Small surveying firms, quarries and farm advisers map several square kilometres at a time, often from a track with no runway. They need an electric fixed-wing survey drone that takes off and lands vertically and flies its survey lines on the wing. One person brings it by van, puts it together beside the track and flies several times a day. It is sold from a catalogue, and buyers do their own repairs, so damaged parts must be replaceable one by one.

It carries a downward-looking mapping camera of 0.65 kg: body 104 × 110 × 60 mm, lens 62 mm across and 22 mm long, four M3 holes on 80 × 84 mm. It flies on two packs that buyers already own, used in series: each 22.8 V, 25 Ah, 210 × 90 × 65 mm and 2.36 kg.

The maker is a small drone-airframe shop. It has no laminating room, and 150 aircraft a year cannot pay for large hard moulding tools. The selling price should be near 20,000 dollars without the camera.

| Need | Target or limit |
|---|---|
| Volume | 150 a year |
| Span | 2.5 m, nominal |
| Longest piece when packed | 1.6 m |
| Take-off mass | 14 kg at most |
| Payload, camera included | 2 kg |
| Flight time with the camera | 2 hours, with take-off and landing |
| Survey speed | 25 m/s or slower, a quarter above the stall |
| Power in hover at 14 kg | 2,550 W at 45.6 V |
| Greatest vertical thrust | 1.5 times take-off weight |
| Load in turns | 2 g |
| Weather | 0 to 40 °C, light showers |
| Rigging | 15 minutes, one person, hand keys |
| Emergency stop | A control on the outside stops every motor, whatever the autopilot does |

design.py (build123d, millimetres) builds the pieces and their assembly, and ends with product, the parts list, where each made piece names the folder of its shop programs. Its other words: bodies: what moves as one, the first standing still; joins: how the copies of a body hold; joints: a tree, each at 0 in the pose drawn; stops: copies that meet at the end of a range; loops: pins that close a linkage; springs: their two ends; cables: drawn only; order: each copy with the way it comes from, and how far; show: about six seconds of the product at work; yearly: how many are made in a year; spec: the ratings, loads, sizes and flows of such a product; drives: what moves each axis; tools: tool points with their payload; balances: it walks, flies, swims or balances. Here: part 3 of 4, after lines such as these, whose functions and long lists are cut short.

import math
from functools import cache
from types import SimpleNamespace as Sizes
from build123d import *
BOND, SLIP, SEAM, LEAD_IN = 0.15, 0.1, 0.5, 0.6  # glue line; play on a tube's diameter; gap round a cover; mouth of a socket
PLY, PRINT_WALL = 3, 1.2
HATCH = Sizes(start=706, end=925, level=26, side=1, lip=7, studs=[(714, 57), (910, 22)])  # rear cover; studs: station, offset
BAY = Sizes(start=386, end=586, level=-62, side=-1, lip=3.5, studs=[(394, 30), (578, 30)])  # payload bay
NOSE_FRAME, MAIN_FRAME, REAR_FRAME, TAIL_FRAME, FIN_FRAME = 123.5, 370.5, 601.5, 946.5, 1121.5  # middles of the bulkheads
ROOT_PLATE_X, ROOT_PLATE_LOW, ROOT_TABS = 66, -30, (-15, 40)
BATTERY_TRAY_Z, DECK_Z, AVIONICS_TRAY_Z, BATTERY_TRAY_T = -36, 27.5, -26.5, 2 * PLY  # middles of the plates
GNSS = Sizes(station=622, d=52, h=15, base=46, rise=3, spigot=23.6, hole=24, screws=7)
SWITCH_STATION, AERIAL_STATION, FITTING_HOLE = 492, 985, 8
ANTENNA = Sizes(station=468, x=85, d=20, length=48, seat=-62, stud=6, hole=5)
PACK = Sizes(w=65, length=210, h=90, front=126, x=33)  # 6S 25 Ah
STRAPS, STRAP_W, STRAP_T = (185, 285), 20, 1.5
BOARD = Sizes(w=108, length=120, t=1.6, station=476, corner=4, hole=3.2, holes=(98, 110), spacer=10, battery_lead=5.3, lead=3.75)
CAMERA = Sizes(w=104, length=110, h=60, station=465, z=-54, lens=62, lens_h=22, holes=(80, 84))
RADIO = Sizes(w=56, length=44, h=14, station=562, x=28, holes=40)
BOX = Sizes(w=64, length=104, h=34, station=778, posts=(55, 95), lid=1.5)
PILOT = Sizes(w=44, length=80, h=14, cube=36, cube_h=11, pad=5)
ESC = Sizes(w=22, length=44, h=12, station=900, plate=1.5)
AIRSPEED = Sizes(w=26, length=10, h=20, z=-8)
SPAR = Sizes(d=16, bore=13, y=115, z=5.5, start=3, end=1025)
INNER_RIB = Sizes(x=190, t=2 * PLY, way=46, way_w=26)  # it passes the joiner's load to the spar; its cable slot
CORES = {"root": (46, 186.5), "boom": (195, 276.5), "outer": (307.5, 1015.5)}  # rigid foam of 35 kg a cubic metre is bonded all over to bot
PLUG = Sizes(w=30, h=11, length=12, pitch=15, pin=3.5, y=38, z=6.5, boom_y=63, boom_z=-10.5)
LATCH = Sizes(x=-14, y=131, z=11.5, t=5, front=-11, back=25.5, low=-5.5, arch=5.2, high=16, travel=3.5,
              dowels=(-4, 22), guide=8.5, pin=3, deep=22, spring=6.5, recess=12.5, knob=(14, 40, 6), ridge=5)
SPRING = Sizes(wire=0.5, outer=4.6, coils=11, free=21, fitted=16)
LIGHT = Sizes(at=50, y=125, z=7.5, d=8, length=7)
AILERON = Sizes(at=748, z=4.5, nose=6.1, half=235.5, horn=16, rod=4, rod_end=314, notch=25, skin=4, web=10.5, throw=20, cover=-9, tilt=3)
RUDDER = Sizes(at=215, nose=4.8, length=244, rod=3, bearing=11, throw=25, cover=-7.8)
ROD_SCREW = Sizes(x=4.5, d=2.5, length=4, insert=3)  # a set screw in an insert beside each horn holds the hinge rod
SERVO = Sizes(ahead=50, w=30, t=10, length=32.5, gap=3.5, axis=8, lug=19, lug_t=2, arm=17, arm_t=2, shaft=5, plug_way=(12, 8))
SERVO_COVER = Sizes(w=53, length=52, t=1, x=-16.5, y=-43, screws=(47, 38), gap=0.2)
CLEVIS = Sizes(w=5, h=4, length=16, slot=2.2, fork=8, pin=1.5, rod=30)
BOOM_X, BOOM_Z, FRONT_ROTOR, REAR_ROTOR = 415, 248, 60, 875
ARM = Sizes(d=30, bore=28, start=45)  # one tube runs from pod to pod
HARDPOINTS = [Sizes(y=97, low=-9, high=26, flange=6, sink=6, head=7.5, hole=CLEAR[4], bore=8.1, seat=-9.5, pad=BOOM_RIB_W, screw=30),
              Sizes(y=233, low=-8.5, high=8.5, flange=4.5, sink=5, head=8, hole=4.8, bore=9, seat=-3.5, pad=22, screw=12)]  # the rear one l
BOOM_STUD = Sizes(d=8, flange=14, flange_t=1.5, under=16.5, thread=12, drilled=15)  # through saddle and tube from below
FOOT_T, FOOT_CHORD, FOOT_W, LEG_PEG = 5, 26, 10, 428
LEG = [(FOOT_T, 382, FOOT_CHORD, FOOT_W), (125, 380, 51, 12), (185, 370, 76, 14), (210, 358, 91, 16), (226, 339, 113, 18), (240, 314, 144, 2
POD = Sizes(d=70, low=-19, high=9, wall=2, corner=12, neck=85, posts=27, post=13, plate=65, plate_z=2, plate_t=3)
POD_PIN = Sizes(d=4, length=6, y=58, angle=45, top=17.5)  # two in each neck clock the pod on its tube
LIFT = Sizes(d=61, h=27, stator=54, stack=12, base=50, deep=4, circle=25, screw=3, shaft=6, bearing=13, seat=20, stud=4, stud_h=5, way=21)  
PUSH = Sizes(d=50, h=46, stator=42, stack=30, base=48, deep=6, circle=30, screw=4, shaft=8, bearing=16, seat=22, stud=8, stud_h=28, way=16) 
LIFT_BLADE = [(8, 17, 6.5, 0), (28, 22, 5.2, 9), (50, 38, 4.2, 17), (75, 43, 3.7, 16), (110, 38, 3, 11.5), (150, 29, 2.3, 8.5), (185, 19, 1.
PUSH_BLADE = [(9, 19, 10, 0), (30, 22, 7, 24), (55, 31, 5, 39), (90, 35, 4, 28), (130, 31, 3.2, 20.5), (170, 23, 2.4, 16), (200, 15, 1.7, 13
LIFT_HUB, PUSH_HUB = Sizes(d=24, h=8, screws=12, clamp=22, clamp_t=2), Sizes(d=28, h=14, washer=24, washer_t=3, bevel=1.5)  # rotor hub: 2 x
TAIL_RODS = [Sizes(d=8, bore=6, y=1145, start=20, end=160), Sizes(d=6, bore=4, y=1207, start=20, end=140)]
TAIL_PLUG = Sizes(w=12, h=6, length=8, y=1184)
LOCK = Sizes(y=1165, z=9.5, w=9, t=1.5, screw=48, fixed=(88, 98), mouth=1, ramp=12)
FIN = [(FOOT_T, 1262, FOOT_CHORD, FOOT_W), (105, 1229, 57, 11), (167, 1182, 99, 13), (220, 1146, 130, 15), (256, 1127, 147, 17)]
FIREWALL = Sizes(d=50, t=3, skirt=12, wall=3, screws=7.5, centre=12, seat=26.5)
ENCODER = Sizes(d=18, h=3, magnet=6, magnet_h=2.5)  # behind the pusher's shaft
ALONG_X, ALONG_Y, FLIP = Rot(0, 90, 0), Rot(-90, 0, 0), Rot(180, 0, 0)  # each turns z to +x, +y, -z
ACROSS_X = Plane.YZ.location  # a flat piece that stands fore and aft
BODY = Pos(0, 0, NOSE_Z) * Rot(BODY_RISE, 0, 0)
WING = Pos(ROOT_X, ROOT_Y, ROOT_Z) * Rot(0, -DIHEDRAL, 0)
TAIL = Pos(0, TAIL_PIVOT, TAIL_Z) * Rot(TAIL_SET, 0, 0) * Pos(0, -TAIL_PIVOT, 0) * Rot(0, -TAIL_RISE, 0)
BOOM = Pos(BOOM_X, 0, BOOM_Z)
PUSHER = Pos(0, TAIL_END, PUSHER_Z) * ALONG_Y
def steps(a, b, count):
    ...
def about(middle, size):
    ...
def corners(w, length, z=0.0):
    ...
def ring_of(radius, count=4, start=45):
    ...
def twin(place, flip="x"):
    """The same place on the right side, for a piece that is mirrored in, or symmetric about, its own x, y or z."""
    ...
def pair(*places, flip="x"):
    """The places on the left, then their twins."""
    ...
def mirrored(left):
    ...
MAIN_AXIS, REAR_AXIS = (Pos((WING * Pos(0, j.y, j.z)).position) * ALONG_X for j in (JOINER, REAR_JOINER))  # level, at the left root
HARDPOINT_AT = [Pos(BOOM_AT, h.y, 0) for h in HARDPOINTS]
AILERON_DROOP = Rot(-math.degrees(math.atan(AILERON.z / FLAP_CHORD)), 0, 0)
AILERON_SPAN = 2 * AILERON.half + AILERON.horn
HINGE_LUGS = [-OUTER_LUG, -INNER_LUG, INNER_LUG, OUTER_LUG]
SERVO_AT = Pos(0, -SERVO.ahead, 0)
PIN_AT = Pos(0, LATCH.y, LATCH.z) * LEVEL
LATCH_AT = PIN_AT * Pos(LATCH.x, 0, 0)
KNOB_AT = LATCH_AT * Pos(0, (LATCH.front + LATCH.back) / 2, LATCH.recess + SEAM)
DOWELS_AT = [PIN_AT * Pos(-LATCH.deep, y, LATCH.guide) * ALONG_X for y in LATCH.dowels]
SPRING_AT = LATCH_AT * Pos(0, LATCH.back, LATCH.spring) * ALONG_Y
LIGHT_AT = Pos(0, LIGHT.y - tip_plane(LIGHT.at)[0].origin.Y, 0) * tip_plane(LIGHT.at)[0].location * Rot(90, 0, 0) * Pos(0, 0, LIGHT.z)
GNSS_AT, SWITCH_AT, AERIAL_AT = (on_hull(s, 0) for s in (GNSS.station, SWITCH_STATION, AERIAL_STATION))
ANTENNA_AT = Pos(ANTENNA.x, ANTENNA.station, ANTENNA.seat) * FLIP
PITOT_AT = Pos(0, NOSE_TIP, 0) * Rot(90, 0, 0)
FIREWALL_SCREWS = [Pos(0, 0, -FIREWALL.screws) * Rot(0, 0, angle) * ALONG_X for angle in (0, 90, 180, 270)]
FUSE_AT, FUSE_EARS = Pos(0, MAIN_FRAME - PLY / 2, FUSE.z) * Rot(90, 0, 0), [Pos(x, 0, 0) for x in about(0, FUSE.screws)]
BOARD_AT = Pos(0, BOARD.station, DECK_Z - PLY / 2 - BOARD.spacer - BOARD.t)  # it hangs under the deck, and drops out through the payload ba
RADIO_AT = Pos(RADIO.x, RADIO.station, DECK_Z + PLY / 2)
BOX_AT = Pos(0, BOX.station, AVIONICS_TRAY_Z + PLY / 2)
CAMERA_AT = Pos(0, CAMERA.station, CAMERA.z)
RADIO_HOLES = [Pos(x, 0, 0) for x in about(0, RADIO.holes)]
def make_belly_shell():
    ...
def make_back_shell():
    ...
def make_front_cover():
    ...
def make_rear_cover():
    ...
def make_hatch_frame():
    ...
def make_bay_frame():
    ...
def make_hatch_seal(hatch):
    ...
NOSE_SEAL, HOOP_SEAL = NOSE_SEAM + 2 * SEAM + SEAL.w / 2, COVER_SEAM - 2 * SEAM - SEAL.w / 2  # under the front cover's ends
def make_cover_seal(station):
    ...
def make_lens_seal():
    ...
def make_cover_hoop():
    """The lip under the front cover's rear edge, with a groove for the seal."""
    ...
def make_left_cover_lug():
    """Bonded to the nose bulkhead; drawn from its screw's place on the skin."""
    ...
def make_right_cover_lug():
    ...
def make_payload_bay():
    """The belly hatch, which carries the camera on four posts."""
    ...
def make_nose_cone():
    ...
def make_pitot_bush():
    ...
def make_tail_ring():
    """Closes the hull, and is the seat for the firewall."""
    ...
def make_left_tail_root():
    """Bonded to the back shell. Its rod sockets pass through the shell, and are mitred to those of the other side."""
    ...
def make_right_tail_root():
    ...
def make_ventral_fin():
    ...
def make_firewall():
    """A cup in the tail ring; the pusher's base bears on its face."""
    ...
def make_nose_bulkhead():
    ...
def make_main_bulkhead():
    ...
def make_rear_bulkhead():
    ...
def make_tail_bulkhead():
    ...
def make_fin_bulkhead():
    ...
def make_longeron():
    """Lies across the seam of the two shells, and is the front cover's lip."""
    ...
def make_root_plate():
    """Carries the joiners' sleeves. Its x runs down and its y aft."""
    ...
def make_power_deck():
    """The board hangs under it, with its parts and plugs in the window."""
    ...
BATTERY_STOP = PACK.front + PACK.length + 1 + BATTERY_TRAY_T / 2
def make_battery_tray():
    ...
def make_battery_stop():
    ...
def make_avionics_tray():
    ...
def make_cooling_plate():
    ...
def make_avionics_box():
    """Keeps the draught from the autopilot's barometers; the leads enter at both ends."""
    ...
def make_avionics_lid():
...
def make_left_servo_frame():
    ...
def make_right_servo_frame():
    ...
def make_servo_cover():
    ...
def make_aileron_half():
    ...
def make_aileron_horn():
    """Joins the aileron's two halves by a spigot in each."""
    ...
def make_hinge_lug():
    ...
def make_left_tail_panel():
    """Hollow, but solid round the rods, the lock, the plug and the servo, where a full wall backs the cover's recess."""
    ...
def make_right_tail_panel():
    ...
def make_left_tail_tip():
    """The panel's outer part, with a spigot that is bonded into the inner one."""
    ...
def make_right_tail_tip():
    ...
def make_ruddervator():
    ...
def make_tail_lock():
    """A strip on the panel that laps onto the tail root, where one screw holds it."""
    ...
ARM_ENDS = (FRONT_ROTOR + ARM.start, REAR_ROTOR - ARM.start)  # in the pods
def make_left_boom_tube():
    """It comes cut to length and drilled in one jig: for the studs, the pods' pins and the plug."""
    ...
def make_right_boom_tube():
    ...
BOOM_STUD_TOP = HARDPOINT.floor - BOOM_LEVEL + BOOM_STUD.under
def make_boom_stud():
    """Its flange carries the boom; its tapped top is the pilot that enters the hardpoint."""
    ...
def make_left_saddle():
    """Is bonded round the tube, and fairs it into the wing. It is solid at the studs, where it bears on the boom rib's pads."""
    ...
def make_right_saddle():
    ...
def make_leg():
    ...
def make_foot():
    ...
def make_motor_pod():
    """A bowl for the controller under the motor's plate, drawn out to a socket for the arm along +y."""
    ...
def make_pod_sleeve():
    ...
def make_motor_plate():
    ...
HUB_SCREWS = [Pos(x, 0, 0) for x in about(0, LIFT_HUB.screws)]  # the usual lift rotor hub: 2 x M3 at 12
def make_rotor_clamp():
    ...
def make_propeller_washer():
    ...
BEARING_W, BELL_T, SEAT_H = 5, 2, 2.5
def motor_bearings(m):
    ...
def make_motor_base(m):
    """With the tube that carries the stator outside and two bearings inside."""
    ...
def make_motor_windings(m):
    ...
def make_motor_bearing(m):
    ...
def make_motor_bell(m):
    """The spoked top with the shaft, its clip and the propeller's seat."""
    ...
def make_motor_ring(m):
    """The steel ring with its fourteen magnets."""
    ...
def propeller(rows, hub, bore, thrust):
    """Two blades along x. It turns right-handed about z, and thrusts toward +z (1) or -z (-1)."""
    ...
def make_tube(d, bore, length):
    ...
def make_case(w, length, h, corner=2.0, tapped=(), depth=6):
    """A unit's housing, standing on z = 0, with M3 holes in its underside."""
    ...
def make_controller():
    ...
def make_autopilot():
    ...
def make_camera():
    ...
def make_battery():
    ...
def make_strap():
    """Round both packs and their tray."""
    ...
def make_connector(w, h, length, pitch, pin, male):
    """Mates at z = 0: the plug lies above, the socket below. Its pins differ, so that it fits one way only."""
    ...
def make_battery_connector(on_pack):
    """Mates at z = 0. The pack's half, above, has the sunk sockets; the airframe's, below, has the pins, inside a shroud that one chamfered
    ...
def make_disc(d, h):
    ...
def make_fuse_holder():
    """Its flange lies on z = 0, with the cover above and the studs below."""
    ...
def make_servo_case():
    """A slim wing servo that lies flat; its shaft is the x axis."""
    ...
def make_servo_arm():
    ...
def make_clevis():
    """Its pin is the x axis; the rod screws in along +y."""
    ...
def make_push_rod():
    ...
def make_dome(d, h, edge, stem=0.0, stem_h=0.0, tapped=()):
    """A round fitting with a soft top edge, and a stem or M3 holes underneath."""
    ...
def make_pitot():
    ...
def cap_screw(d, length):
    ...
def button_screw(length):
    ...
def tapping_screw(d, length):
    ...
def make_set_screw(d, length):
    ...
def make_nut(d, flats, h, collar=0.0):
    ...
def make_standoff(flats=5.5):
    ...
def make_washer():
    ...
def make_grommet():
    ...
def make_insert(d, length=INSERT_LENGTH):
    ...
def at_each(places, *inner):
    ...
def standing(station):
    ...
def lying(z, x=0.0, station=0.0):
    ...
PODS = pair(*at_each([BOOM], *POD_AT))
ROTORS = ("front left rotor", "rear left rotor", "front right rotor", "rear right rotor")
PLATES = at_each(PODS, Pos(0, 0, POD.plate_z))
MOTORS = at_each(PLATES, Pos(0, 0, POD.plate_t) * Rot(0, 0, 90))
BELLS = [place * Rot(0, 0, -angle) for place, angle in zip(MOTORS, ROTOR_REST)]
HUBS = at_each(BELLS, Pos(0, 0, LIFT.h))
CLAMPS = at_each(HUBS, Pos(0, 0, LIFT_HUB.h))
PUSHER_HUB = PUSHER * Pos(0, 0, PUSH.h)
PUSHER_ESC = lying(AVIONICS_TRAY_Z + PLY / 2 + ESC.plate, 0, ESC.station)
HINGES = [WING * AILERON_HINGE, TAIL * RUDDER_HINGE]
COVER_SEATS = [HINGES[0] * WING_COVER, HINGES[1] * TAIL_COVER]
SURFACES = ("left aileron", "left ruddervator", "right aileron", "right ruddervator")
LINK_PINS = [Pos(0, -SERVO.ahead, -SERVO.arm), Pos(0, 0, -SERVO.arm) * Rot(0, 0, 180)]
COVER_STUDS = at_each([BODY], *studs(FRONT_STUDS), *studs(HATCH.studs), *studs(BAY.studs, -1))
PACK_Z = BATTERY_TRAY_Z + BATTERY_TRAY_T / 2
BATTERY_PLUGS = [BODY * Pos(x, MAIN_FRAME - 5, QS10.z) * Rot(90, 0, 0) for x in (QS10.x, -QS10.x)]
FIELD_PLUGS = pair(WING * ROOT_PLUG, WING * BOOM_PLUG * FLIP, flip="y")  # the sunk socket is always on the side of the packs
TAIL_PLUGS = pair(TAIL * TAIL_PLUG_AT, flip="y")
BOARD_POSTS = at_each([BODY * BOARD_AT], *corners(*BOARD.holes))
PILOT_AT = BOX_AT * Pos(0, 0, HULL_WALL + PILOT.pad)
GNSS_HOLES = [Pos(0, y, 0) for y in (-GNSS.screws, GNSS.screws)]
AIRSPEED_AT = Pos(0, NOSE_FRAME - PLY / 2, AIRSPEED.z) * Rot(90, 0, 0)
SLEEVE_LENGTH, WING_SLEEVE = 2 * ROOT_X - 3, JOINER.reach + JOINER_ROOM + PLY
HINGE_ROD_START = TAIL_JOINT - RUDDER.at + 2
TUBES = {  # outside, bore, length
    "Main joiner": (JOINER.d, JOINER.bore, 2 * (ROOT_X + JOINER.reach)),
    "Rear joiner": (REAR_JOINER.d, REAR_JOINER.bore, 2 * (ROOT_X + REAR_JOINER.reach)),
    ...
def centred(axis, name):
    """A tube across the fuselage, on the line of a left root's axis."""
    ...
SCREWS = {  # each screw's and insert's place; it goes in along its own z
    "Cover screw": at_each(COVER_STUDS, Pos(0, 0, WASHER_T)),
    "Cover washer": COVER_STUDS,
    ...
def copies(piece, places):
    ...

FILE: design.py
if __name__ == "__main__":
    tube = {name: make_tube(*sizes) for name, sizes in TUBES.items()}
    lift_rotor = propeller(LIFT_BLADE, LIFT_HUB, LIFT.stud, 1)
    field_plug = (PLUG.w, PLUG.h, PLUG.length, PLUG.pitch, PLUG.pin)
    tail_plug = (TAIL_PLUG.w, TAIL_PLUG.h, TAIL_PLUG.length, 6, 1.8)
    assembly = Compound(children=[
        BODY * make_belly_shell(),  # Belly shell-1
        BODY * make_back_shell(),  # Back shell-1
        BODY * make_front_cover(),  # Front cover-1
        BODY * make_rear_cover(),  # Rear cover-1
        BODY * make_nose_cone(),  # Nose cone-1
        BODY * make_tail_ring(),  # Tail ring-1
        TAIL * make_left_tail_root(),  # Left tail root-1
        twin(TAIL) * make_right_tail_root(),  # Right tail root-1
        BODY * make_payload_bay(),  # Payload bay-1
        BODY * make_hatch_frame(),  # Hatch frame-1
        BODY * make_bay_frame(),  # Bay frame-1
        BODY * make_cover_hoop(),  # Cover hoop-1
        BODY * make_hatch_seal(HATCH),  # Hatch seal-1
        BODY * make_hatch_seal(BAY),  # Bay seal-1
        BODY * make_cover_seal(HOOP_SEAL),  # Hoop seal-1
        BODY * make_cover_seal(NOSE_SEAL),  # Nose seal-1
        BODY * CAMERA_AT * Pos(0, 0, 2 - CAMERA.lens_h) * make_lens_seal(),  # Lens seal-1
        COVER_STUDS[0] * make_left_cover_lug(),  # Left cover lug-1
        twin(COVER_STUDS[0]) * make_right_cover_lug(),  # Right cover lug-1
        standing(NOSE_FRAME) * make_nose_bulkhead(),  # Nose bulkhead-1
        standing(MAIN_FRAME) * make_main_bulkhead(),  # Main bulkhead-1
        standing(REAR_FRAME) * make_rear_bulkhead(),  # Rear bulkhead-1
        standing(TAIL_FRAME) * make_tail_bulkhead(),  # Tail bulkhead-1
        standing(FIN_FRAME) * make_fin_bulkhead(),  # Fin bulkhead-1
        *copies(make_longeron(), pair(BODY, flip="z")),  # Longeron
        *copies(make_root_plate(), pair(lying(0, ROOT_PLATE_X) * ALONG_X, flip="z")),  # Root plate
        lying(DECK_Z) * make_power_deck(),  # Power deck-1
        lying(BATTERY_TRAY_Z) * make_battery_tray(),  # Battery tray-1
        standing(BATTERY_STOP) * Pos(0, BATTERY_TRAY_Z, 0) * make_battery_stop(),  # Battery stop-1
        lying(AVIONICS_TRAY_Z) * make_avionics_tray(),  # Avionics tray-1
        Location() * make_ventral_fin(),  # Ventral fin-1
        BODY * PITOT_AT * make_pitot_bush(),  # Pitot bush-1
        BODY * PITOT_AT * make_pitot(),  # Pitot tube-1
        BODY * AIRSPEED_AT * make_case(AIRSPEED.w, AIRSPEED.h, AIRSPEED.length),  # Airspeed sensor-1
        *copies(make_battery(), [lying(PACK_Z, x, PACK.front) for x in (PACK.x, -PACK.x)]),  # Battery
        *copies(make_strap(), [lying(PACK_Z - BATTERY_TRAY_T, 0, s) for s in STRAPS]),  # Battery strap
        *copies(make_battery_connector(True), BATTERY_PLUGS),  # Battery plug
        *copies(make_battery_connector(False), BATTERY_PLUGS),  # Battery socket
        BODY * FUSE_AT * make_fuse_holder(),  # Main fuse-1
        BODY * BOARD_AT * make_power_board(),  # Power board-1
        *copies(make_standoff(), at_each(BOARD_POSTS, Pos(0, 0, BOARD.t))),  # Board standoff
        BODY * RADIO_AT * make_case(RADIO.w, RADIO.length, RADIO.h, 3, RADIO_HOLES),  # Radio-1
        BODY * BOX_AT * make_avionics_box(),  # Avionics box-1
        BODY * BOX_AT * Pos(0, 0, BOX.h + BOX.lid / 2) * make_avionics_lid(),  # Avionics lid-1
        BODY * PILOT_AT * Pos(0, 0, -PILOT.pad / 2) * make_damping_pad(),  # Damping pad-1
        BODY * PILOT_AT * make_autopilot(),  # Autopilot-1
        BODY * CAMERA_AT * make_camera(),  # Camera-1
        BODY * GNSS_AT * make_gnss_base(),  # GNSS base-1
        BODY * GNSS_AT * Pos(0, 0, GNSS.rise) * make_dome(GNSS.d, GNSS.h - GNSS.rise, 7, tapped=GNSS_HOLES),  # GNSS antenna-1
        BODY * SWITCH_AT * make_dome(11, 2.5, 1, FITTING_HOLE - 2 * SLIP, 12),  # Arming switch-1
        BODY * AERIAL_AT * make_dome(12, 6, 2, FITTING_HOLE - 2 * SLIP, 8),  # Control aerial-1
        BODY * ANTENNA_AT * make_antenna_base(),  # Antenna base-1
        BODY * ANTENNA_AT * make_dome(ANTENNA.d, ANTENNA.length, 7, ANTENNA.stud, 6),  # Link antenna-1
        PUSHER_ESC * Pos(0, 0, -ESC.plate / 2) * make_cooling_plate(),  # Cooling plate-1
        *copies(make_controller(), [*at_each(PODS, Pos(0, 0, POD.low + POD.wall)), PUSHER_ESC]),  # Motor controller
        PUSHER * make_firewall(),  # Firewall-1
        PUSHER * make_motor_base(PUSH),  # Pusher base-1
        PUSHER * make_motor_windings(PUSH),  # Pusher windings-1
        *copies(make_motor_bearing(PUSH), at_each([PUSHER], *motor_bearings(PUSH))),  # Pusher bearing
        PUSHER * make_motor_bell(PUSH),  # Pusher bell-1
        PUSHER * make_motor_ring(PUSH),  # Pusher magnet ring-1
        PUSHER * Pos(0, 0, 0.5 - ENCODER.magnet_h / 2) * make_disc(ENCODER.magnet, ENCODER.magnet_h),  # Encoder magnet-1
        PUSHER * Pos(0, 0, -FIREWALL.t - ENCODER.h / 2) * make_disc(ENCODER.d, ENCODER.h),  # Pusher encoder-1
        PUSHER_HUB * propeller(PUSH_BLADE, PUSH_HUB, PUSH.stud, -1),  # Pusher propeller-1
        PUSHER_HUB * Pos(0, 0, PUSH_HUB.h) * make_propeller_washer(),  # Propeller washer-1
        PUSHER_HUB * Pos(0, 0, PUSH_HUB.h + PUSH_HUB.washer_t) * make_nut(8, 13, 6.8, 2.4),  # Propeller nut-1
        centred(MAIN_AXIS, "Main sleeve") * tube["Main sleeve"],  # Main sleeve-1
        centred(REAR_AXIS, "Rear sleeve") * tube["Rear sleeve"],  # Rear sleeve-1
        centred(MAIN_AXIS, "Main joiner") * tube["Main joiner"],  # Main joiner-1
        centred(REAR_AXIS, "Rear joiner") * tube["Rear joiner"],  # Rear joiner-1
        WING * make_left_root_fairing(),  # Left root fairing-1
        twin(WING) * make_right_root_fairing(),  # Right root fairing-1
        *copies(make_latch_bolt(), pair(WING * LATCH_AT * ACROSS_X, flip="z")),  # Latch bolt
        *copies(make_latch_knob(), pair(WING * KNOB_AT)),  # Latch knob
        *copies(make_latch_spring(), pair(WING * SPRING_AT)),  # Latch spring
        *copies(make_tube(LATCH.pin, 0, 20), pair(*at_each([WING], *DOWELS_AT))),  # Latch dowel
        *copies(make_lock_pin(), pair(WING * PIN_AT * Rot(0, -90, 0))),  # Lock pin
        *copies(make_connector(*field_plug, True), FIELD_PLUGS),  # Field plug
        *copies(make_connector(*field_plug, False), FIELD_PLUGS),  # Field socket
        WING * make_left_upper_skin(),  # Left upper skin-1
        WING * make_left_lower_skin(),  # Left lower skin-1
        twin(WING) * make_right_upper_skin(),  # Right upper skin-1
        twin(WING) * make_right_lower_skin(),  # Right lower skin-1
        WING * make_left_root_rib(),  # Left root rib-1
        twin(WING) * make_right_root_rib(),  # Right root rib-1
        WING * make_left_boom_rib(),  # Left boom rib-1
        twin(WING) * make_right_boom_rib(),  # Right boom rib-1
        WING * make_left_wing_tip(),  # Left wing tip-1
        twin(WING) * make_right_wing_tip(),  # Right wing tip-1
        WING * make_left_servo_frame(),  # Left servo frame-1
        twin(WING) * make_right_servo_frame(),  # Right servo frame-1
        *copies(make_inner_rib(), pair(WING * Pos(INNER_RIB.x, 0, 0) * ACROSS_X, flip="z")),  # Inner rib
        WING * make_left_root_core(),  # Left root core-1
        WING * make_left_boom_core(),  # Left boom core-1
        WING * make_left_outer_core(),  # Left outer core-1
        twin(WING) * make_right_root_core(),  # Right root core-1
        twin(WING) * make_right_boom_core(),  # Right boom core-1
        twin(WING) * make_right_outer_core(),  # Right outer core-1
        *copies(make_inner_web(), pair(WING * WEB_AT, flip="z")),  # Inner web
        *copies(make_outer_web(), pair(WING * WEB_AT, flip="z")),  # Outer web
        *copies(tube["Main spar"], pair(WING * Pos(SPAR.start, SPAR.y, SPAR.z) * ALONG_X)),  # Main spar
        *copies(tube["Wing sleeve"], pair(MAIN_AXIS * Pos(0, 0, SEAM))),  # Wing sleeve
        *copies(make_sleeve_cap(), pair(MAIN_AXIS * Pos(0, 0, SEAM + WING_SLEEVE - PLY / 2))),  # Sleeve cap
        *copies(make_front_hardpoint(), pair(WING * HARDPOINT_AT[0])),  # Front hardpoint
        *copies(make_rear_hardpoint(), pair(WING * HARDPOINT_AT[1])),  # Rear hardpoint
        WING * LIGHT_AT * Pos(0, 0, -LIGHT.length - 0.5) * make_dome(LIGHT.d, LIGHT.length + 3, 3),  # Red light-1
        twin(WING * LIGHT_AT * Pos(0, 0, -LIGHT.length - 0.5)) * make_dome(LIGHT.d, LIGHT.length + 3, 3),  # Green light-1
        *copies(make_aileron_half(), pair(*[HINGES[0] * AILERON_DROOP * Pos(x, 0, 0) for x in about(0, AILERON.half + AILERON.horn)])),  # Aileron half

        *copies(make_aileron_horn(), pair(HINGES[0])),  # Aileron horn
        *copies(tube["Aileron rod"], pair(HINGES[0] * Pos(-AILERON_SPAN / 2, 0, 0) * ALONG_X)),  # Aileron rod
        *copies(make_hinge_lug(), pair(*[HINGES[0] * Pos(x, 0, 0) for x in HINGE_LUGS])),  # Hinge lug
        *copies(make_servo_case(), pair(*at_each(HINGES, SERVO_AT), flip="z")),  # Servo case
        *copies(make_servo_arm(), pair(*at_each(HINGES, SERVO_AT), flip="y")),  # Servo arm
        *copies(make_servo_cover(), pair(*at_each(COVER_SEATS, Pos(0, 0, -SERVO_COVER.t / 2)), flip="z")),  # Servo cover
        *copies(make_clevis(), pair(*at_each(HINGES, *LINK_PINS))),  # Clevis
        *copies(make_nut(2, 4, 1.6), pair(*at_each(at_each(HINGES, *LINK_PINS), Pos(0, CLEVIS.length, 0) * ALONG_Y))),  # Rod nut
        *copies(make_push_rod(), pair(*at_each(HINGES, Pos(0, (CLEVIS.rod - SERVO.ahead) / 2, -SERVO.arm) * ALONG_Y))),  # Push rod
        TAIL * make_left_tail_panel(),  # Left tail panel-1
        TAIL * make_left_tail_tip(),  # Left tail tip-1
        twin(TAIL) * make_right_tail_panel(),  # Right tail panel-1
        twin(TAIL) * make_right_tail_tip(),  # Right tail tip-1
        *copies(make_ruddervator(), pair(HINGES[1])),  # Ruddervator
        *copies(tube["Ruddervator rod"], pair(HINGES[1] * Pos(HINGE_ROD_START, 0, 0) * ALONG_X)),  # Ruddervator rod
        *copies(tube["Front tail rod"], pair(TAIL * Pos(TAIL_RODS[0].start, TAIL_RODS[0].y, 0) * ALONG_X)),  # Front tail rod
        *copies(tube["Rear tail rod"], pair(TAIL * Pos(TAIL_RODS[1].start, TAIL_RODS[1].y, 0) * ALONG_X)),  # Rear tail rod
        *copies(make_connector(*tail_plug, True), TAIL_PLUGS),  # Tail plug
        *copies(make_connector(*tail_plug, False), TAIL_PLUGS),  # Tail socket
        *copies(make_tail_lock(), pair(TAIL * Pos(0, LOCK.y, LOCK.z + LOCK.t / 2), flip="y")),  # Tail lock
        BOOM * make_left_saddle(),  # Left saddle-1
        twin(BOOM) * make_right_saddle(),  # Right saddle-1
        BOOM * make_left_boom_tube(),  # Left boom tube-1
        twin(BOOM) * make_right_boom_tube(),  # Right boom tube-1
        *copies(make_boom_stud(), SCREWS["Boom stud"]),  # Boom stud
        *copies(make_leg(), [Pos(x, 0, 0) for x in (BOOM_X, -BOOM_X)]),  # Leg
        *copies(make_foot(), [Pos(x, y, FOOT_T / 2) for x, y in ((BOOM_X, LEG[0][1]), (-BOOM_X, LEG[0][1]), (0, FIN[0][1]))]),  # Foot
        *copies(make_motor_pod(), PODS),  # Motor pod
        *copies(make_tube(POD_PIN.d, 0, POD_PIN.length), SCREWS["Pod pin"]),  # Pod pin
        *copies(make_pod_sleeve(), SCREWS["Pod sleeve"]),  # Pod sleeve
        *copies(make_motor_plate(), PLATES),  # Motor plate
        *copies(make_grommet(), [*at_each(PLATES, Pos(0, -LIFT.way, 0)), PUSHER * Pos(0, PUSH.way, -FIREWALL.t)]),  # Grommet
        *copies(make_motor_base(LIFT), MOTORS),  # Lift base
        *copies(make_motor_windings(LIFT), MOTORS),  # Lift windings
        *copies(make_motor_bearing(LIFT), at_each(MOTORS, *motor_bearings(LIFT))),  # Lift bearing
        *copies(make_motor_bell(LIFT), BELLS),  # Lift bell
        *copies(make_motor_ring(LIFT), BELLS),  # Lift magnet ring
        *copies(mirrored(lift_rotor), HUBS[::3]),  # Clockwise rotor
        *copies(lift_rotor, HUBS[1:3]),  # Anticlockwise rotor
        *copies(make_rotor_clamp(), CLAMPS),  # Rotor clamp
        *copies(button_screw(8), SCREWS["Cover screw"]),  # Cover screw
        *copies(make_washer(), SCREWS["Cover washer"]),  # Cover washer
        *copies(make_insert(3), SCREWS["Cover insert"]),  # Cover insert
        *copies(make_insert(3), SCREWS["Lock insert"]),  # Lock insert
        *copies(cap_screw(3, 6), SCREWS["Lock screw"]),  # Lock screw
        *copies(tapping_screw(2.2, 6.5), SCREWS["Strip screw"]),  # Strip screw
        *copies(make_insert(ROD_SCREW.d, ROD_SCREW.insert), SCREWS["Hinge insert"]),  # Hinge insert
        *copies(make_set_screw(ROD_SCREW.d, ROD_SCREW.length), SCREWS["Hinge screw"]),  # Hinge screw
        *copies(cap_screw(4, HARDPOINTS[0].screw), SCREWS["Front boom screw"]),  # Front boom screw
        *copies(cap_screw(4, HARDPOINTS[1].screw), SCREWS["Rear boom screw"]),  # Rear boom screw
        *copies(cap_screw(3, 6), SCREWS["Motor screw"]),  # Motor screw
        *copies(cap_screw(3, 10), SCREWS["Pod screw"]),  # Pod screw
        *copies(button_screw(14), SCREWS["Rotor screw"]),  # Rotor screw
        *copies(cap_screw(4, 8), SCREWS["Pusher screw"]),  # Pusher screw
        *copies(button_screw(5), SCREWS["Firewall screw"]),  # Firewall screw
        *copies(tapping_screw(2.2, 6.5), SCREWS["Servo screw"]),  # Servo screw
        *copies(tapping_screw(2.2, 6.5), SCREWS["Servo cover screw"]),  # Servo cover screw
        *copies(cap_screw(3, 6), SCREWS["Board screw"]),  # Board screw
        *copies(button_screw(8), SCREWS["Deck screw"]),  # Deck screw
        *copies(cap_screw(3, 10), SCREWS["Fuse screw"]),  # Fuse screw
        *copies(make_nut(3, 5.5, 2.4, 1.6), SCREWS["Fuse nut"]),  # Fuse nut
        *copies(button_screw(8), SCREWS["Radio screw"]),  # Radio screw
        *copies(tapping_screw(2.9, 9.5), SCREWS["Box screw"]),  # Box screw
        *copies(cap_screw(3, 10), SCREWS["Camera screw"]),  # Camera screw
        *copies(button_screw(10), SCREWS["Antenna screw"]),  # Antenna screw
        *copies(make_tube(CLEVIS.pin, 0, CLEVIS.w), SCREWS["Clevis pin"]),  # Clevis pin
    ])


# ======== Pieces

GREY, DARK, BLACK = "#8190ae paint", "#30343f paint", "black plastic"
FORMED = ["Belly shell", "Back shell", "Front cover", "Rear cover", "Left upper skin", "Left lower skin", "Right upper skin", "Right lower skin"]
PRINTED = ["Nose cone", "Tail ring", "Left tail root", "Right tail root", "Payload bay", "Left root fairing", "Right root fairing", "Left wing tip", "Right wing tip", "Aileron half",
           "Aileron horn", "Ruddervator", "Left tail panel", "Right tail panel", "Left tail tip", "Right tail tip", "Left saddle", "Right saddle", "Motor pod"]
PRINTED_BLACK = ["Hatch frame", "Bay frame", "Cover hoop", "Left cover lug", "Right cover lug", "Avionics box", "GNSS base", "Antenna base", "Latch knob", "Left root rib", "Right root rib",
                 "Left boom rib", "Right boom rib", "Left servo frame", "Right servo frame", "Hinge lug"]
PLYWOOD = ["Nose bulkhead", "Main bulkhead", "Rear bulkhead", "Tail bulkhead", "Fin bulkhead", "Longeron", "Root plate", "Power deck", "Battery tray", "Battery stop", "Avionics tray",
           "Inner rib", "Inner web", "Outer web", "Sleeve cap"]
FOAM = [f"{side} {bay} core" for side in ("Left", "Right") for bay in CORES]  # the grade is extruded polystyrene
ALUMINIUM = "aluminium 6061-T6"
LIFT_MOTOR, PUSH_MOTOR = "brushless outrunner motor 5412, 240 KV, 53 V 40 A", "brushless outrunner motor 4230, 200 KV, 53 V 55 A"
SERVO_UNIT = "digital wing servo 10 mm, metal gears, 7.4 V 1.5 A, 1 N m"


def made(names, material, finish, **more):
    return {name: {"folder": name.lower().replace(" ", "_"), "material": material, "finish": finish, **more} for name in names}


def bought(what, material, finish, grams, **more):
    return {"bought": what, "material": material, "finish": finish, "grams": grams, **more}


def spot(place, x=0.0, y=0.0, z=0.0):
    return [round(v, 3) for v in (place * Pos(x, y, z)).position]


def way(place, x=0.0, y=0.0, z=1.0):
    return [round(v, 6) for v in (place * Pos(x, y, z)).position - place.position]


def threads(places, d, start, end, male=False):
    return [{"male": male, "d": d, "pitch": {2: 0.4, 3: 0.5, 4: 0.7, 8: 1.25}[d], "from": spot(p, z=start), "to": spot(p, z=end)} for p in places]


def carbon_tube(d, bore, length, finish="black carbon", work=""):
    grams = round(math.pi / 4 * (d * d - bore * bore) * length * 1.55e-3, 1)
    return bought(f"carbon fibre tube {d:g} x {bore:g}, {length:g} long{work}", "carbon fibre", finish, grams)


def motor(name, what, m, grams, top, prop_threads):
    return {f"{name} base": bought(what, "aluminium 7075", "black anodised", grams[0], threads=threads(ring_of(m.circle / 2), m.screw, 0, m.deep)),
            f"{name} windings": bought(what, "copper on silicon steel", "copper", grams[1]),
            f"{name} bearing": bought(what, "bearing steel", "steel", grams[2]),
            f"{name} bell": bought(what, "aluminium and steel", top, grams[3], threads=prop_threads),
            f"{name} magnet ring": bought(what, "steel and neodymium", "blackened steel", grams[4])}


PIECES = {
    **made(FORMED + ["Servo cover"], "ASA", GREY), **made(PRINTED, "PA12", GREY), **made(["Leg", "Ventral fin"], "PA12", DARK), **made(PRINTED_BLACK, "PA12", BLACK),
    **made(PLYWOOD, "plywood", "birch"), **made(["Avionics lid"], "ASA", BLACK), **made(["Foot"], "rubber EPDM", "black rubber"), **made(["Damping pad"], "foam", "grey foam"),
    **made(["Latch bolt", "Front hardpoint", "Rear hardpoint", "Rotor clamp", "Propeller washer"], ALUMINIUM, "black anodised"),
    **made(["Pitot bush", "Tail lock", "Cooling plate"], ALUMINIUM, "aluminium"),
    **made(["Motor plate"], ALUMINIUM, "black anodised", threads=threads(ring_of(POD.posts), 3, 0, POD.plate_t)),
    **made(["Firewall"], ALUMINIUM, "black anodised", threads=threads(FIREWALL_SCREWS, 3, FIREWALL.d / 2, FIREWALL.d / 2 - FIREWALL.wall)),
    **made(["Lock pin"], "stainless steel 303", "stainless steel"), **made(["Latch spring"], "stainless steel 304", "stainless steel"), **made(["Power board"], "FR4", "green"),
    **made(FOAM, "foam", "pale blue foam"), **made(["Pod sleeve"], ALUMINIUM, "aluminium"),
    **made(["Boom stud"], "aluminium 7075-T6", "black anodised", threads=threads([Location()], 4, BOOM_STUD_TOP, BOOM_STUD_TOP - BOOM_STUD.thread)),
    **{name: carbon_tube(*sizes) for name, sizes in TUBES.items()},
    **{f"{side} boom tube": carbon_tube(ARM.d, ARM.bore, ARM_ENDS[1] - ARM_ENDS[0], GREY, f", drilled for the {side.lower()} side") for side in ("Left", "Right")},
    **motor("Lift", LIFT_MOTOR, LIFT, (35, 115, 3, 36, 58), "aluminium", threads(HUB_SCREWS, 3, LIFT.h, LIFT.h - SEAT_H - BELL_T)),
    **motor("Pusher", PUSH_MOTOR, PUSH, (45, 228, 4, 56, 104), "black anodised", threads([Location()], 8, PUSH.h + PUSH.stud_h, PUSH.h + 10, True)),
    "Clockwise rotor": bought("carbon propeller 16 x 5.4, clockwise", "carbon fibre", "#24252b plastic", 30),
    "Anticlockwise rotor": bought("carbon propeller 16 x 5.4, anticlockwise", "carbon fibre", "#24252b plastic", 30),
    "Pusher propeller": bought("carbon propeller 17 x 12, clockwise from ahead", "carbon fibre", "#18181b plastic", 50),
    "Motor controller": bought("brushless speed controller to 14S, 60 V 60 A, with current limit and propeller parking", "aluminium", "black anodised", 45),
    "Pusher encoder": bought("magnetic angle encoder module, 18 mm, 5 V 0.1 W", "FR4", BLACK, 2),
    "Encoder magnet": bought("diametric disc magnet 6 x 2.5", "neodymium", "nickel", 0.5),
    "Servo case": bought(SERVO_UNIT, "aluminium", "red anodised", 27),
    "Servo arm": bought(SERVO_UNIT, "aluminium", "aluminium", 2),
    "Clevis": bought("clevis M2 for model push rods", "aluminium", "aluminium", 0.7, threads=threads([ALONG_Y], 2, CLEVIS.length, CLEVIS.fork + 1)),
    "Battery": bought("lithium polymer battery pack 6S 22.8 V 25 Ah, with protection board and thermistor", "lithium polymer", "#3b3f46 plastic", 2360),
    "Battery strap": bought("hook-and-loop strap 20 x 500", "fabric", "black fabric", 9),
    "Battery plug": bought("QS10-S anti-spark plug, female, 180 A, 300 A for a minute", "PA6", BLACK, 38),
    "Battery socket": bought("QS10 panel socket, shrouded male, 180 A, 300 A for a minute", "PA6", BLACK, 30),
    "Field plug": bought("blind-mate plug, 2 x 80 A and 6 signal contacts", "PA6", BLACK, 9),
    "Field socket": bought("blind-mate socket, 2 x 80 A and 6 signal contacts", "PA6", BLACK, 9),
    "Tail plug": bought("blind-mate servo plug, 3 x 5 A", "PA6", BLACK, 1),
    "Tail socket": bought("blind-mate servo socket, 3 x 5 A", "PA6", BLACK, 1),
    "Autopilot": bought("autopilot module with three inertial units, two barometers and ADS-B receiver, 5 V 3 W", "aluminium", "orange anodised", 75),
    "Radio": bought("video and telemetry radio module with control receiver, 12 V 6 W", "aluminium", "grey anodised", 70, threads=threads(RADIO_HOLES, 3, 0, 6)),
    "Camera": bought("mapping camera 61 MP with 40 mm lens, trigger, exposure pulse and Ethernet, 12 V 8 W", "aluminium", "black anodised", 650, threads=threads(corners(*CAMERA.holes), 3, 0, 8)),
    "GNSS antenna": bought("GNSS receiver and compass puck, 5 V 0.5 W", "ASA", "white plastic", 40, threads=threads(GNSS_HOLES, 3, 0, 6)),
    "Airspeed sensor": bought("CAN airspeed sensor, 5 V 0.2 W", "ABS", BLACK, 10),
    "Pitot tube": bought("pitot-static tube 4 x 86", "aluminium", "aluminium", 4),
    "Arming switch": bought("sealed latching arming push button 8 mm, 5 V", "PA6", "#4a536b plastic", 4),
    "Control aerial": bought("low-profile panel antenna 900 MHz", "ABS", BLACK, 5),
    "Link antenna": bought("stub antenna 1.4 GHz", "ABS", BLACK, 20),
    "Red light": bought("LED navigation light, red, 12 V 1 W", "PC", "red plastic", 2),
    "Green light": bought("LED navigation light, green, 12 V 1 W", "PC", "green plastic", 2),
    "Grommet": bought("rubber grommet for a 9 hole in a 3 plate, bore 6.5", "rubber EPDM", "black rubber", 0.3),
    "Board standoff": bought("hexagon standoff M3 x 10, female-female, 5.5 across flats, brass", "brass", "brass", 1.76, threads=threads([Location()], 3, 0, BOARD.spacer)),
    "Main fuse": bought("MIDI fuse 58 V 150 A in a covered panel holder", "PA6", BLACK, 25),
    **{name: {"bought": size} for name, size in {
        "Propeller nut": "ISO7040 M8", "Latch dowel": "ISO2338 3x20", "Push rod": "ROD M2x30", "Clevis pin": "ISO2338 1.5x5", "Fuse nut": "ISO10511 M3", "Rod nut": "ISO4032 M2",
        "Cover insert": "INSERT M3x4", "Lock insert": "INSERT M3x4", "Pod pin": "ISO2338 4x6", "Hinge insert": "INSERT M2.5x3", "Hinge screw": "ISO4026 M2.5x4", "Motor screw": "ISO4762 M3x6", "Pod screw": "ISO4762 M3x10",
        "Pusher screw": "ISO4762 M4x8", "Firewall screw": "ISO7380 M3x5", "Board screw": "ISO4762 M3x6", "Deck screw": "ISO7380 M3x8", "Fuse screw": "ISO4762 M3x10", "Radio screw": "ISO7380 M3x8", "Camera screw": "ISO4762 M3x10",
        "Antenna screw": "ISO7380 M3x10", "Strip screw": "TAPPING 2.2x6.5", "Servo screw": "TAPPING 2.2x6.5", "Servo cover screw": "TAPPING 2.2x6.5", "Box screw": "TAPPING 2.9x9.5"}.items()},
    "Cover screw": {"bought": "ISO7380 M3x8", "finish": "stainless steel"},
    "Cover washer": bought("nylon retaining washer M3, 7 x 0.5, captive on the thread", "PA6", "white plastic", 0.02),
    **{name: bought("self-adhesive EPDM foam tape 6 x 1.5", "foam", "black foam", 1) for name in ("Hatch seal", "Bay seal", "Hoop seal", "Nose seal", "Lens seal")},
    **{name: {"bought": size, "finish": "blackened steel"} for name, size in {
        "Lock screw": "ISO4762 M3x6", "Front boom screw": "ISO4762 M4x30", "Rear boom screw": "ISO4762 M4x12", "Rotor screw": "ISO7380 M3x14"}.items()}}


# ======== Bodies, joints, joins and the order of assembly

def nth(name, k=0, count=1):
    """The names of the k-th set of copies."""
    return [f"{name}-{k * count + i + 1}" for i in range(count)]


BODIES, JOINTS, LOOPS, DRIVES, STOPS, SPRINGS, JOINS = {"airframe": []}, [], [], [], [], [], []

# Glue is epoxy. Sleeves, joiners, hardpoints, hinge lugs and the two halves of each plug are mated in a jig while it sets, which takes up the printed pieces' scatter.
# Controllers, encoder, lights, switch, aerials and the GNSS base are bedded in silicone, and seals, damping pad and airspeed sensor are stuck with tape: all can be cut free
# The screws of motors, pods, rotors, firewall, camera and board go in with medium threadlocker, which isn't listed as a join


def join(how, names, *others):
    JOINS.extend([a, b, how] for a in names for group in others for b in group)


def put(names, place=None, direction=(0, 0, 1), travel=150, **more):
    return {"put": names, **({"from": way(place, *direction), "travel": travel} if place else {}), **more}


def drive_in(name, k=0, count=None, travel=25, direction=(0, 0, 1)):
    """A step for each screw of a set."""
    count = count or len(SCREWS[name])
    return [put([copy], place, direction, travel) for copy, place in zip(nth(name, k, count), SCREWS[name][k * count:])]


def aside(name, steps_, place, direction, travel=150, **more):
    """A group that is built on the bench and then fitted."""
    return [{"group": name, "steps": steps_}, put(["@" + name], place, direction, travel, **more)]


def hinge(name, moves, place, axis, on="airframe", **more):
    JOINTS.append({"name": name, "type": "hinge", "on": on, "moves": moves, "at": spot(place), "axis": way(place, *axis), **more})


UP, DOWN, AFT, FORWARD, LEFT, RIGHT = (0, 0, 1), (0, 0, -1), (0, 1, 0), (0, -1, 0), (1, 0, 0), (-1, 0, 0)
WORLD = Pos(0, 0, 1)
BLADES = ("Clockwise rotor-1", "Anticlockwise rotor-1", "Anticlockwise rotor-2", "Clockwise rotor-2")


def motor_parts(name, k=0):
    return [copy for part in ("base", "windings", "bell", "magnet ring") for copy in nth(f"{name} {part}", k)] + nth(f"{name} bearing", k, 2)


def pod_steps(k):
    """Lift drive k: its joint, and how it is built."""
    BODIES[ROTORS[k]] = [*nth("Lift bell", k), *nth("Lift magnet ring", k), BLADES[k], *nth("Rotor clamp", k), *nth("Rotor screw", k, 2)]
    hinge(ROTORS[k], ROTORS[k], MOTORS[k], UP if "Anti" in BLADES[k] else DOWN)
    DRIVES.append({"joint": ROTORS[k], "by": nth("Lift windings", k) + nth("Lift magnet ring", k), "rated": 0.8, "peak": 1.4, "speed": 9700 * 6, "brake": False})
    join("glue", nth("Motor pod", k), nth("Motor controller", k), nth("Pod sleeve", k, 4), nth("Pod pin", k, 2), [f"{('Left', 'Right')[k // 2]} boom tube-1"])
    on_plate = [put(nth("Motor plate", k)), put(nth("Grommet", k), PODS[k], UP, 10), put(motor_parts("Lift", k), PODS[k], UP, 50), *drive_in("Motor screw", k, 4)]
    steps_ = [put(nth("Motor pod", k)), put(nth("Pod sleeve", k, 4), PODS[k], DOWN, 30), put(nth("Motor controller", k), PODS[k], UP, 50),
              *aside(f"{ROTORS[k]} motor", on_plate, PODS[k], UP, 50), *drive_in("Pod screw", k, 4)]
    return aside(f"{ROTORS[k]} pod", steps_, PODS[k], FORWARD, 60) + drive_in("Pod pin", k, 2, 10)


def servo_steps(k, surface, throw):
    """The servo, its cover and the parallel linkage of control surface k."""
    name, place = SURFACES[k], pair(*HINGES)[k]
    axis = LEFT if k < 2 else RIGHT
    BODIES.update({name: surface + nth("Hinge insert", k) + nth("Hinge screw", k), f"{name} arm": nth("Servo arm", k), f"{name} link": nth("Push rod", k) + nth("Rod nut", k, 2) + nth("Clevis", k, 2) + nth("Clevis pin", k, 2)})
    hinge(f"{name} servo", f"{name} arm", place * SERVO_AT, axis, range=[-throw, throw])
    hinge(f"{name} link", f"{name} link", place * LINK_PINS[0], axis, on=f"{name} arm")
    hinge(name, name, place, axis)
    LOOPS.append({"between": [f"{name} link", name], "at": spot(place * LINK_PINS[1]), "axis": way(place, *axis)})
    DRIVES.append({"joint": f"{name} servo", "by": nth("Servo case", k) + nth("Servo arm", k), "rated": 0.35, "peak": 1.0, "speed": 500, "brake": False})
    join("press", surface[:1], nth("Hinge insert", k))  # knurled, and melted in
    forks = nth("Clevis", k, 2)
    for fork, pin in zip(forks, nth("Clevis pin", k, 2)):
        join("press", [fork], [pin])
    link = [put(nth("Push rod", k)), *(put([copy], place, end, 20) for two in (nth("Rod nut", k, 2), forks) for copy, end in zip(two, (FORWARD, AFT)))]
    return [*drive_in("Hinge screw", k, 1, 10), put(nth("Servo case", k) + nth("Servo arm", k), place, DOWN, 40), *drive_in("Servo screw", k, 2), put(nth("Servo cover", k), place, DOWN, 40),
            *drive_in("Servo cover screw", k, 4), *aside(f"{name} linkage", link, place, DOWN, 30), *drive_in("Clevis pin", k, 2, 10)]


def side_steps(k):
    """Root fairing and tail root, then wing, boom and tail panel, of the left (0) or right (1) side."""
    side, out = ("Left", "Right")[k], (LEFT, RIGHT)[k]
    inward, at, tail_at, flap = (RIGHT, LEFT)[k], pair(WING)[k], pair(TAIL)[k], pair(HINGES[0])[k]
    own, one = lambda name: [f"{side} {name}-1"], lambda name: nth(name, k)
    plugs, sockets = nth("Field plug", k, 2), nth("Field socket", k, 2)
    latch, light = f"{side.lower()} latch", [("Red light-1", "Green light-1")[k]]

    bolt, spring, dowels = pair(WING * LATCH_AT)[k], pair(WING * SPRING_AT)[k], nth("Latch dowel", k, 2)
    BODIES[latch] = one("Latch bolt") + one("Latch knob")
    JOINTS.append({"name": latch, "type": "slide", "on": "airframe", "moves": latch, "at": spot(bolt), "axis": list(AFT), "range": [0, LATCH.travel]})
    STOPS.extend({"joint": latch, "at": end, "between": one("Latch bolt") + dowels[:1]} for end in (0, LATCH.travel))
    SPRINGS.append({"copy": one("Latch spring")[0], "from": [latch, spot(spring)], "to": ["airframe", spot(spring, z=SPRING.fitted)]})
    join("glue", own("root fairing"), ["Back shell-1", "Main sleeve-1", "Rear sleeve-1"], sockets[:1])
    join("glue", one("Latch bolt"), one("Latch knob"))
    join("glue", dowels, own("root fairing"))
    fairing = [put(own("root fairing")), put(sockets[:1], WORLD, out, 30), {"put": one("Latch spring"), "path": [[0, -SPRING.fitted - 1, 0], [0, 0, 40]]},
               put(one("Latch bolt"), WORLD, UP, 40), put(dowels, WORLD, out, 30), put(one("Latch knob"), WORLD, UP, 20)]

    rib, foam, lugs = one("Inner rib"), [copy for bay in CORES for copy in own(f"{bay} core")], nth("Hinge lug", k, 4)
    join("glue", one("Main spar"), own("root rib"), own("boom rib"), own("wing tip"), rib, foam)
    join("glue", own("upper skin") + own("lower skin"), own("root rib"), own("boom rib"), own("wing tip"), rib, foam, one("Inner web"), one("Outer web"))
    join("glue", own("upper skin"), own("lower skin"), own("servo frame"))
    join("glue", one("Wing sleeve"), own("root rib"), rib, one("Sleeve cap"))
    join("glue", own("root rib"), one("Lock pin"), plugs[:1], one("Inner web"))
    join("glue", own("boom rib"), one("Front hardpoint"), one("Rear hardpoint"), sockets[1:], one("Inner web"), one("Outer web"))
    join("glue", one("Inner web"), rib, foam[:2])
    join("glue", one("Outer web"), foam[2:], lugs)
    join("glue", own("wing tip"), light)
    halves = nth("Aileron half", k, 2)
    join("glue", halves, one("Aileron horn"))
    aileron = [put(one("Aileron horn")), *drive_in("Hinge insert", 2 * k, 1, 10), put(halves[:1], flap, inward, 30), put(halves[1:], flap, out, 30)]
    wing_ = [put(one("Main spar")), put(own("root rib"), at, inward, 60), put(one("Lock pin"), WORLD, out, 40), put(plugs[:1], WORLD, inward, 30), put(rib, at, out, 900),
             put(one("Wing sleeve"), WORLD, inward, 210), put(one("Sleeve cap"), WORLD, out, 20), put(foam[:1], at, UP, 50), put(foam[1:2], at, UP, 50),
             put(own("boom rib"), at, out, 800), put(sockets[1:], at, DOWN, 30), put(foam[2:], at, UP, 50), put(own("wing tip"), at, out, 40), put(light, pair(WING * LIGHT_AT)[k], UP, 20),
             put(one("Inner web") + one("Outer web"), at, AFT, 80), put(lugs, flap, AFT, 20), put(own("upper skin"), at, UP, 80), put(own("servo frame"), at, DOWN, 50), put(own("lower skin"), at, DOWN, 60),
             put(one("Front hardpoint") + one("Rear hardpoint"), at, UP, 50), *aside(f"{side.lower()} aileron set", aileron, flap, AFT, 70), put(one("Aileron rod"), flap, out, 620),
             *servo_steps(2 * k, one("Aileron horn") + halves + one("Aileron rod"), AILERON.throw)]

    join("glue", own("saddle"), own("boom tube"), nth("Boom stud", k, 2), plugs[1:], one("Leg"))
    join("glue", one("Leg"), one("Foot"))
    boom = [put(own("saddle")), put(own("boom tube"), WORLD, FORWARD, 520), *drive_in("Boom stud", k, 2, 60, DOWN), put(plugs[1:], at, UP, 40),
            put(one("Leg"), WORLD, DOWN, 40), put(one("Foot"), WORLD, DOWN, 20), *pod_steps(2 * k), *pod_steps(2 * k + 1)]

    rods, rudder = one("Front tail rod") + one("Rear tail rod"), pair(HINGES[1])[k]
    join("glue", own("tail panel"), rods, one("Tail plug"), own("tail tip"))
    join("glue", own("tail root"), ["Back shell-1"], one("Tail socket"))
    join("press", own("tail root"), one("Lock insert"))  # knurled, and melted in
    stub = [put(own("tail root")), *drive_in("Lock insert", k, 1), put(one("Tail socket"), tail_at, out, 20)]
    panel = [put(own("tail panel")), put(own("tail tip"), tail_at, out, 30), put(rods + one("Tail plug"), tail_at, inward, 100),
             *aside(f"{side.lower()} ruddervator set", [put(one("Ruddervator")), *drive_in("Hinge insert", 2 * k + 1, 1, 10)], rudder, AFT, 60), put(one("Ruddervator rod"), rudder, inward, 280),
             *servo_steps(2 * k + 1, one("Ruddervator") + one("Ruddervator rod"), RUDDER.throw), put(one("Tail lock"), tail_at, UP, 20), *drive_in("Strip screw", k, 2)]

    drawn_back = {copy: [0, LATCH.travel, 0] for copy in BODIES[latch]}
    return (aside(f"{side.lower()} fairing", fairing, WORLD, out, 70) + aside(f"{side.lower()} stub", stub, tail_at, out, 60),
            [{"group": f"{side.lower()} wing", "steps": wing_}, {"put": [f"@{side.lower()} wing"], "from": list(out), "travel": 220, "aside": drawn_back},
             *aside(f"{side.lower()} boom", boom, at, DOWN, 60), *drive_in("Front boom screw", k, 1, 50), *drive_in("Rear boom screw", k, 1),
             *aside(f"{side.lower()} tail", panel, tail_at, out, 80), *drive_in("Lock screw", k, 1)])


BULKHEADS = [f"{name} bulkhead-1" for name in ("Nose", "Main", "Rear", "Tail", "Fin")]
LUGS = ["Left cover lug-1", "Right cover lug-1"]
join("glue", ["Belly shell-1"], BULKHEADS, nth("Longeron", 0, 2), ["Back shell-1", "Nose cone-1", "Tail ring-1", "Ventral fin-1", "Bay frame-1", "Antenna base-1"])
join("glue", ["Back shell-1"], BULKHEADS[1:], ["Tail ring-1", "Hatch frame-1", "Cover hoop-1", "GNSS base-1", "Arming switch-1", "Control aerial-1"])
join("glue", nth("Longeron", 0, 2), BULKHEADS, ["Back shell-1"])
join("glue", nth("Root plate", 0, 2), BULKHEADS[1:3], ["Power deck-1", "Main sleeve-1", "Rear sleeve-1"])
join("glue", ["Battery tray-1"], BULKHEADS[:2], ["Battery stop-1"])
join("glue", ["Avionics tray-1"], BULKHEADS[2:4], ["Cooling plate-1"])
join("glue", BULKHEADS[:1], LUGS, ["Airspeed sensor-1"])
join("glue", BULKHEADS[1:2], nth("Battery socket", 0, 2))
join("glue", ["Cooling plate-1"], ["Motor controller-5"])
join("glue", ["Firewall-1"], ["Pusher encoder-1"])
join("glue", ["Pusher bell-1"], ["Encoder magnet-1"])
for lip, seal in (("Hatch frame-1", "Hatch seal-1"), ("Bay frame-1", "Bay seal-1"), ("Cover hoop-1", "Hoop seal-1"), ("Nose cone-1", "Nose seal-1"), ("Camera-1", "Lens seal-1")):
    join("glue", [lip], [seal])
join("glue", ["Damping pad-1"], ["Avionics box-1", "Autopilot-1"])
join("glue", ["Pitot bush-1"], ["Nose cone-1", "Pitot tube-1"])
join("glue", ["Antenna base-1"], ["Link antenna-1"])
join("glue", ["Left tail root-1"], ["Right tail root-1"])
join("glue", ["Ventral fin-1"], ["Foot-3"])
join("tie", nth("Battery strap", 0, 2), ["Battery tray-1"], nth("Battery", 0, 2))  # drawn tight and closed by hook and loop
for holder, insert in zip(LUGS + 2 * ["Cover hoop-1"] + 4 * ["Hatch frame-1"] + 4 * ["Bay frame-1"], nth("Cover insert", 0, len(COVER_STUDS))):
    join("press", [holder], [insert])  # knurled, and melted in
for plug, mate in zip(nth("Battery plug", 0, 2), nth("Battery socket", 0, 2)):
    join("press", [plug], [mate])  # held by its sprung contacts, and pulled by hand

PROPELLER = ["Pusher propeller-1", "Propeller washer-1", "Propeller nut-1"]
BODIES["pusher"] = ["Pusher bell-1", "Pusher magnet ring-1", "Encoder magnet-1", *PROPELLER]
hinge("pusher", "pusher", PUSHER, UP)
DRIVES.append({"joint": "pusher", "by": ["Pusher windings-1", "Pusher magnet ring-1"], "rated": 1.0, "peak": 2.5, "speed": 8000 * 6, "brake": False})

FRAME_STEPS = [
    put(["Root plate-1"]), put(["Power deck-1"], BODY, RIGHT, 20), put(["Root plate-2"], BODY, RIGHT, 20),
    put(nth("Board standoff", 0, 4), BODY, DOWN, 20), *drive_in("Deck screw"),
    put(["Radio-1"], BODY, UP, 90), *drive_in("Radio screw"), put(BULKHEADS[1:2], BODY, FORWARD, 20), put(BULKHEADS[2:3], BODY, AFT, 20),
    put(["Battery tray-1"], BODY, FORWARD, 20), put(BULKHEADS[:1], BODY, FORWARD, 20), put(["Battery stop-1"], BODY, UP, 30),
    put(["Avionics tray-1"], BODY, AFT, 20), put(BULKHEADS[3:4], BODY, AFT, 20),
    put(["Longeron-1"], BODY, LEFT, 80), put(BULKHEADS[4:], BODY, RIGHT, 20), put(["Longeron-2"], BODY, RIGHT, 80),
    put(LUGS, BODY, AFT, 30), put(["Airspeed sensor-1"], BODY, FORWARD, 30), put(nth("Battery socket", 0, 2), BODY, FORWARD, 30),
    put(["Main fuse-1"], BODY, FORWARD, 30), *drive_in("Fuse screw"), *drive_in("Fuse nut"),
    put(["Avionics box-1"], BODY, UP, 100), *drive_in("Box screw", 0, 4), put(["Damping pad-1"], BODY, UP, 60), put(["Autopilot-1"], BODY, UP, 60),
    put(["Avionics lid-1"], BODY, UP, 60), *drive_in("Box screw", 1, 4), put(["Cooling plate-1"], BODY, UP, 90), put(["Motor controller-5"], BODY, UP, 90)]
NOSE_STEPS = [put(["Nose cone-1"]), put(["Pitot bush-1"], BODY, FORWARD, 30), put(["Pitot tube-1"], BODY, FORWARD, 50)]
PUSHER_STEPS = [put(["Firewall-1"]), put(["Grommet-5"], PUSHER, UP, 10), put(motor_parts("Pusher"), PUSHER, UP, 30), *drive_in("Pusher screw"),
                put(["Encoder magnet-1"], PUSHER, DOWN, 20), put(["Pusher encoder-1"], PUSHER, DOWN, 20)]
TAIL_STEPS = [put(["Tail ring-1"]), *aside("pusher drive", PUSHER_STEPS, PUSHER, UP, 30), *drive_in("Firewall screw")]
COVER_STEPS = [step for screw, washer, place in zip(*(nth(name, 0, len(COVER_STUDS)) for name in ("Cover screw", "Cover washer")), COVER_STUDS)
               for step in aside(f"{screw.lower()} and washer", [put([screw]), put([washer], place, DOWN, 10)], place, UP, 25)]
BACK_STEPS = [
    put(["Back shell-1"]), put(["Hatch frame-1", "Cover hoop-1"], BODY, DOWN, 120), put(["Arming switch-1"], BODY * SWITCH_AT, UP, 20), put(["Control aerial-1"], BODY * AERIAL_AT, UP, 20),
    *aside("receiver", [put(["GNSS base-1"]), put(["GNSS antenna-1"], BODY * GNSS_AT, UP, 20), *drive_in("Antenna screw")], BODY * GNSS_AT, UP, 20)]
(LEFT_FAIRING, LEFT_SIDE), (RIGHT_FAIRING, RIGHT_SIDE) = side_steps(0), side_steps(1)
ORDER = [
    put(["Belly shell-1"]), put(["Bay frame-1"], BODY, UP, 100), *aside("frame", FRAME_STEPS, BODY, UP, 120), *aside("nose", NOSE_STEPS, BODY, UP, 180),
    *aside("tail", TAIL_STEPS, BODY, UP, 80), *aside("back", BACK_STEPS, BODY, UP, 130), *drive_in("Cover insert"),
    put(["Hatch seal-1", "Hoop seal-1", "Nose seal-1"], BODY, UP, 130), put(["Bay seal-1"], BODY, DOWN, 40),
    put(["Ventral fin-1"], WORLD, DOWN, 40), put(["Foot-3"], WORLD, DOWN, 20), put(["Antenna base-1"], BODY, DOWN, 50), put(["Link antenna-1"], BODY, DOWN, 30), put(["Main sleeve-1", "Rear sleeve-1"], WORLD, LEFT, 260),
    *LEFT_FAIRING, *RIGHT_FAIRING, put(["Power board-1"], BODY, DOWN, 120), *drive_in("Board screw"),
    put(["Main joiner-1", "Rear joiner-1"], WORLD, LEFT, 450), *LEFT_SIDE, *RIGHT_SIDE,
    put(nth("Battery", 0, 2), BODY, UP, 160), put(nth("Battery strap", 0, 2), in_place="threaded"), put(nth("Battery plug", 0, 2), BODY, FORWARD, 40),
    *aside("payload", [put(["Camera-1"]), put(["Lens seal-1"], in_place="wound"), put(["Payload bay-1"], BODY, DOWN, 40), *drive_in("Camera screw")], BODY, DOWN, 110),
    put(["Front cover-1", "Rear cover-1"], BODY, UP, 130), *COVER_STEPS,
    *(put(names, pod, UP, 20) for k, pod in enumerate(PODS) for names in ([BLADES[k]], nth("Rotor clamp", k))), *drive_in("Rotor screw"),
    *(put([name], PUSHER, UP, 40) for name in PROPELLER)]


# ======== Cables

CORE, SERVO_LEAD, LIGHT_LEAD = 1.2, ("black", "red", "orange"), ("black", "red")


def cable(d, colour, *points):
    """Through corners that are each rounded to over three diameters."""
    points = [Vector(*p) for p in points]
    ways = [(b - a).normalized() for a, b in zip(points, points[1:])]
    through = [(points[0], ways[0])]
    for corner, a, b in zip(points[1:], ways, ways[1:]):
        reach = max(3.2 * d * math.tan(math.radians(a.get_angle(b)) / 2), d / 2)
        through += [(corner - a * reach, a), (corner + b * reach, b)]
    if (points[-1] - through[-1][0]).dot(ways[-1]) > 0.5:
        through.append((points[-1], ways[-1]))
    return {"d": d, "finish": f"{colour} rubber", "through": [["airframe", [round(v, 2) for v in p], [round(v, 4) for v in w]] for p, w in through]}


def route(place, *points):
    return [spot(place, *p) for p in points]


def both_sides(d, colour, *points):
    return [cable(d, colour, *[(hand * x, y, z) for x, y, z in points]) for hand in (1, -1)]


def cores(colours, *points, flat=False):
    """A ribbon lead on both sides, its cores one above the other, or flat, one behind the other."""
    shifts = steps(*about(0, CORE * (len(colours) - 1)), len(colours) - 1)
    return [c for colour, shift in zip(colours, shifts) for c in both_sides(CORE, colour, *[(x, y + 1.3 * shift, z) if flat else (x, y, z + shift) for x, y, z in points])]
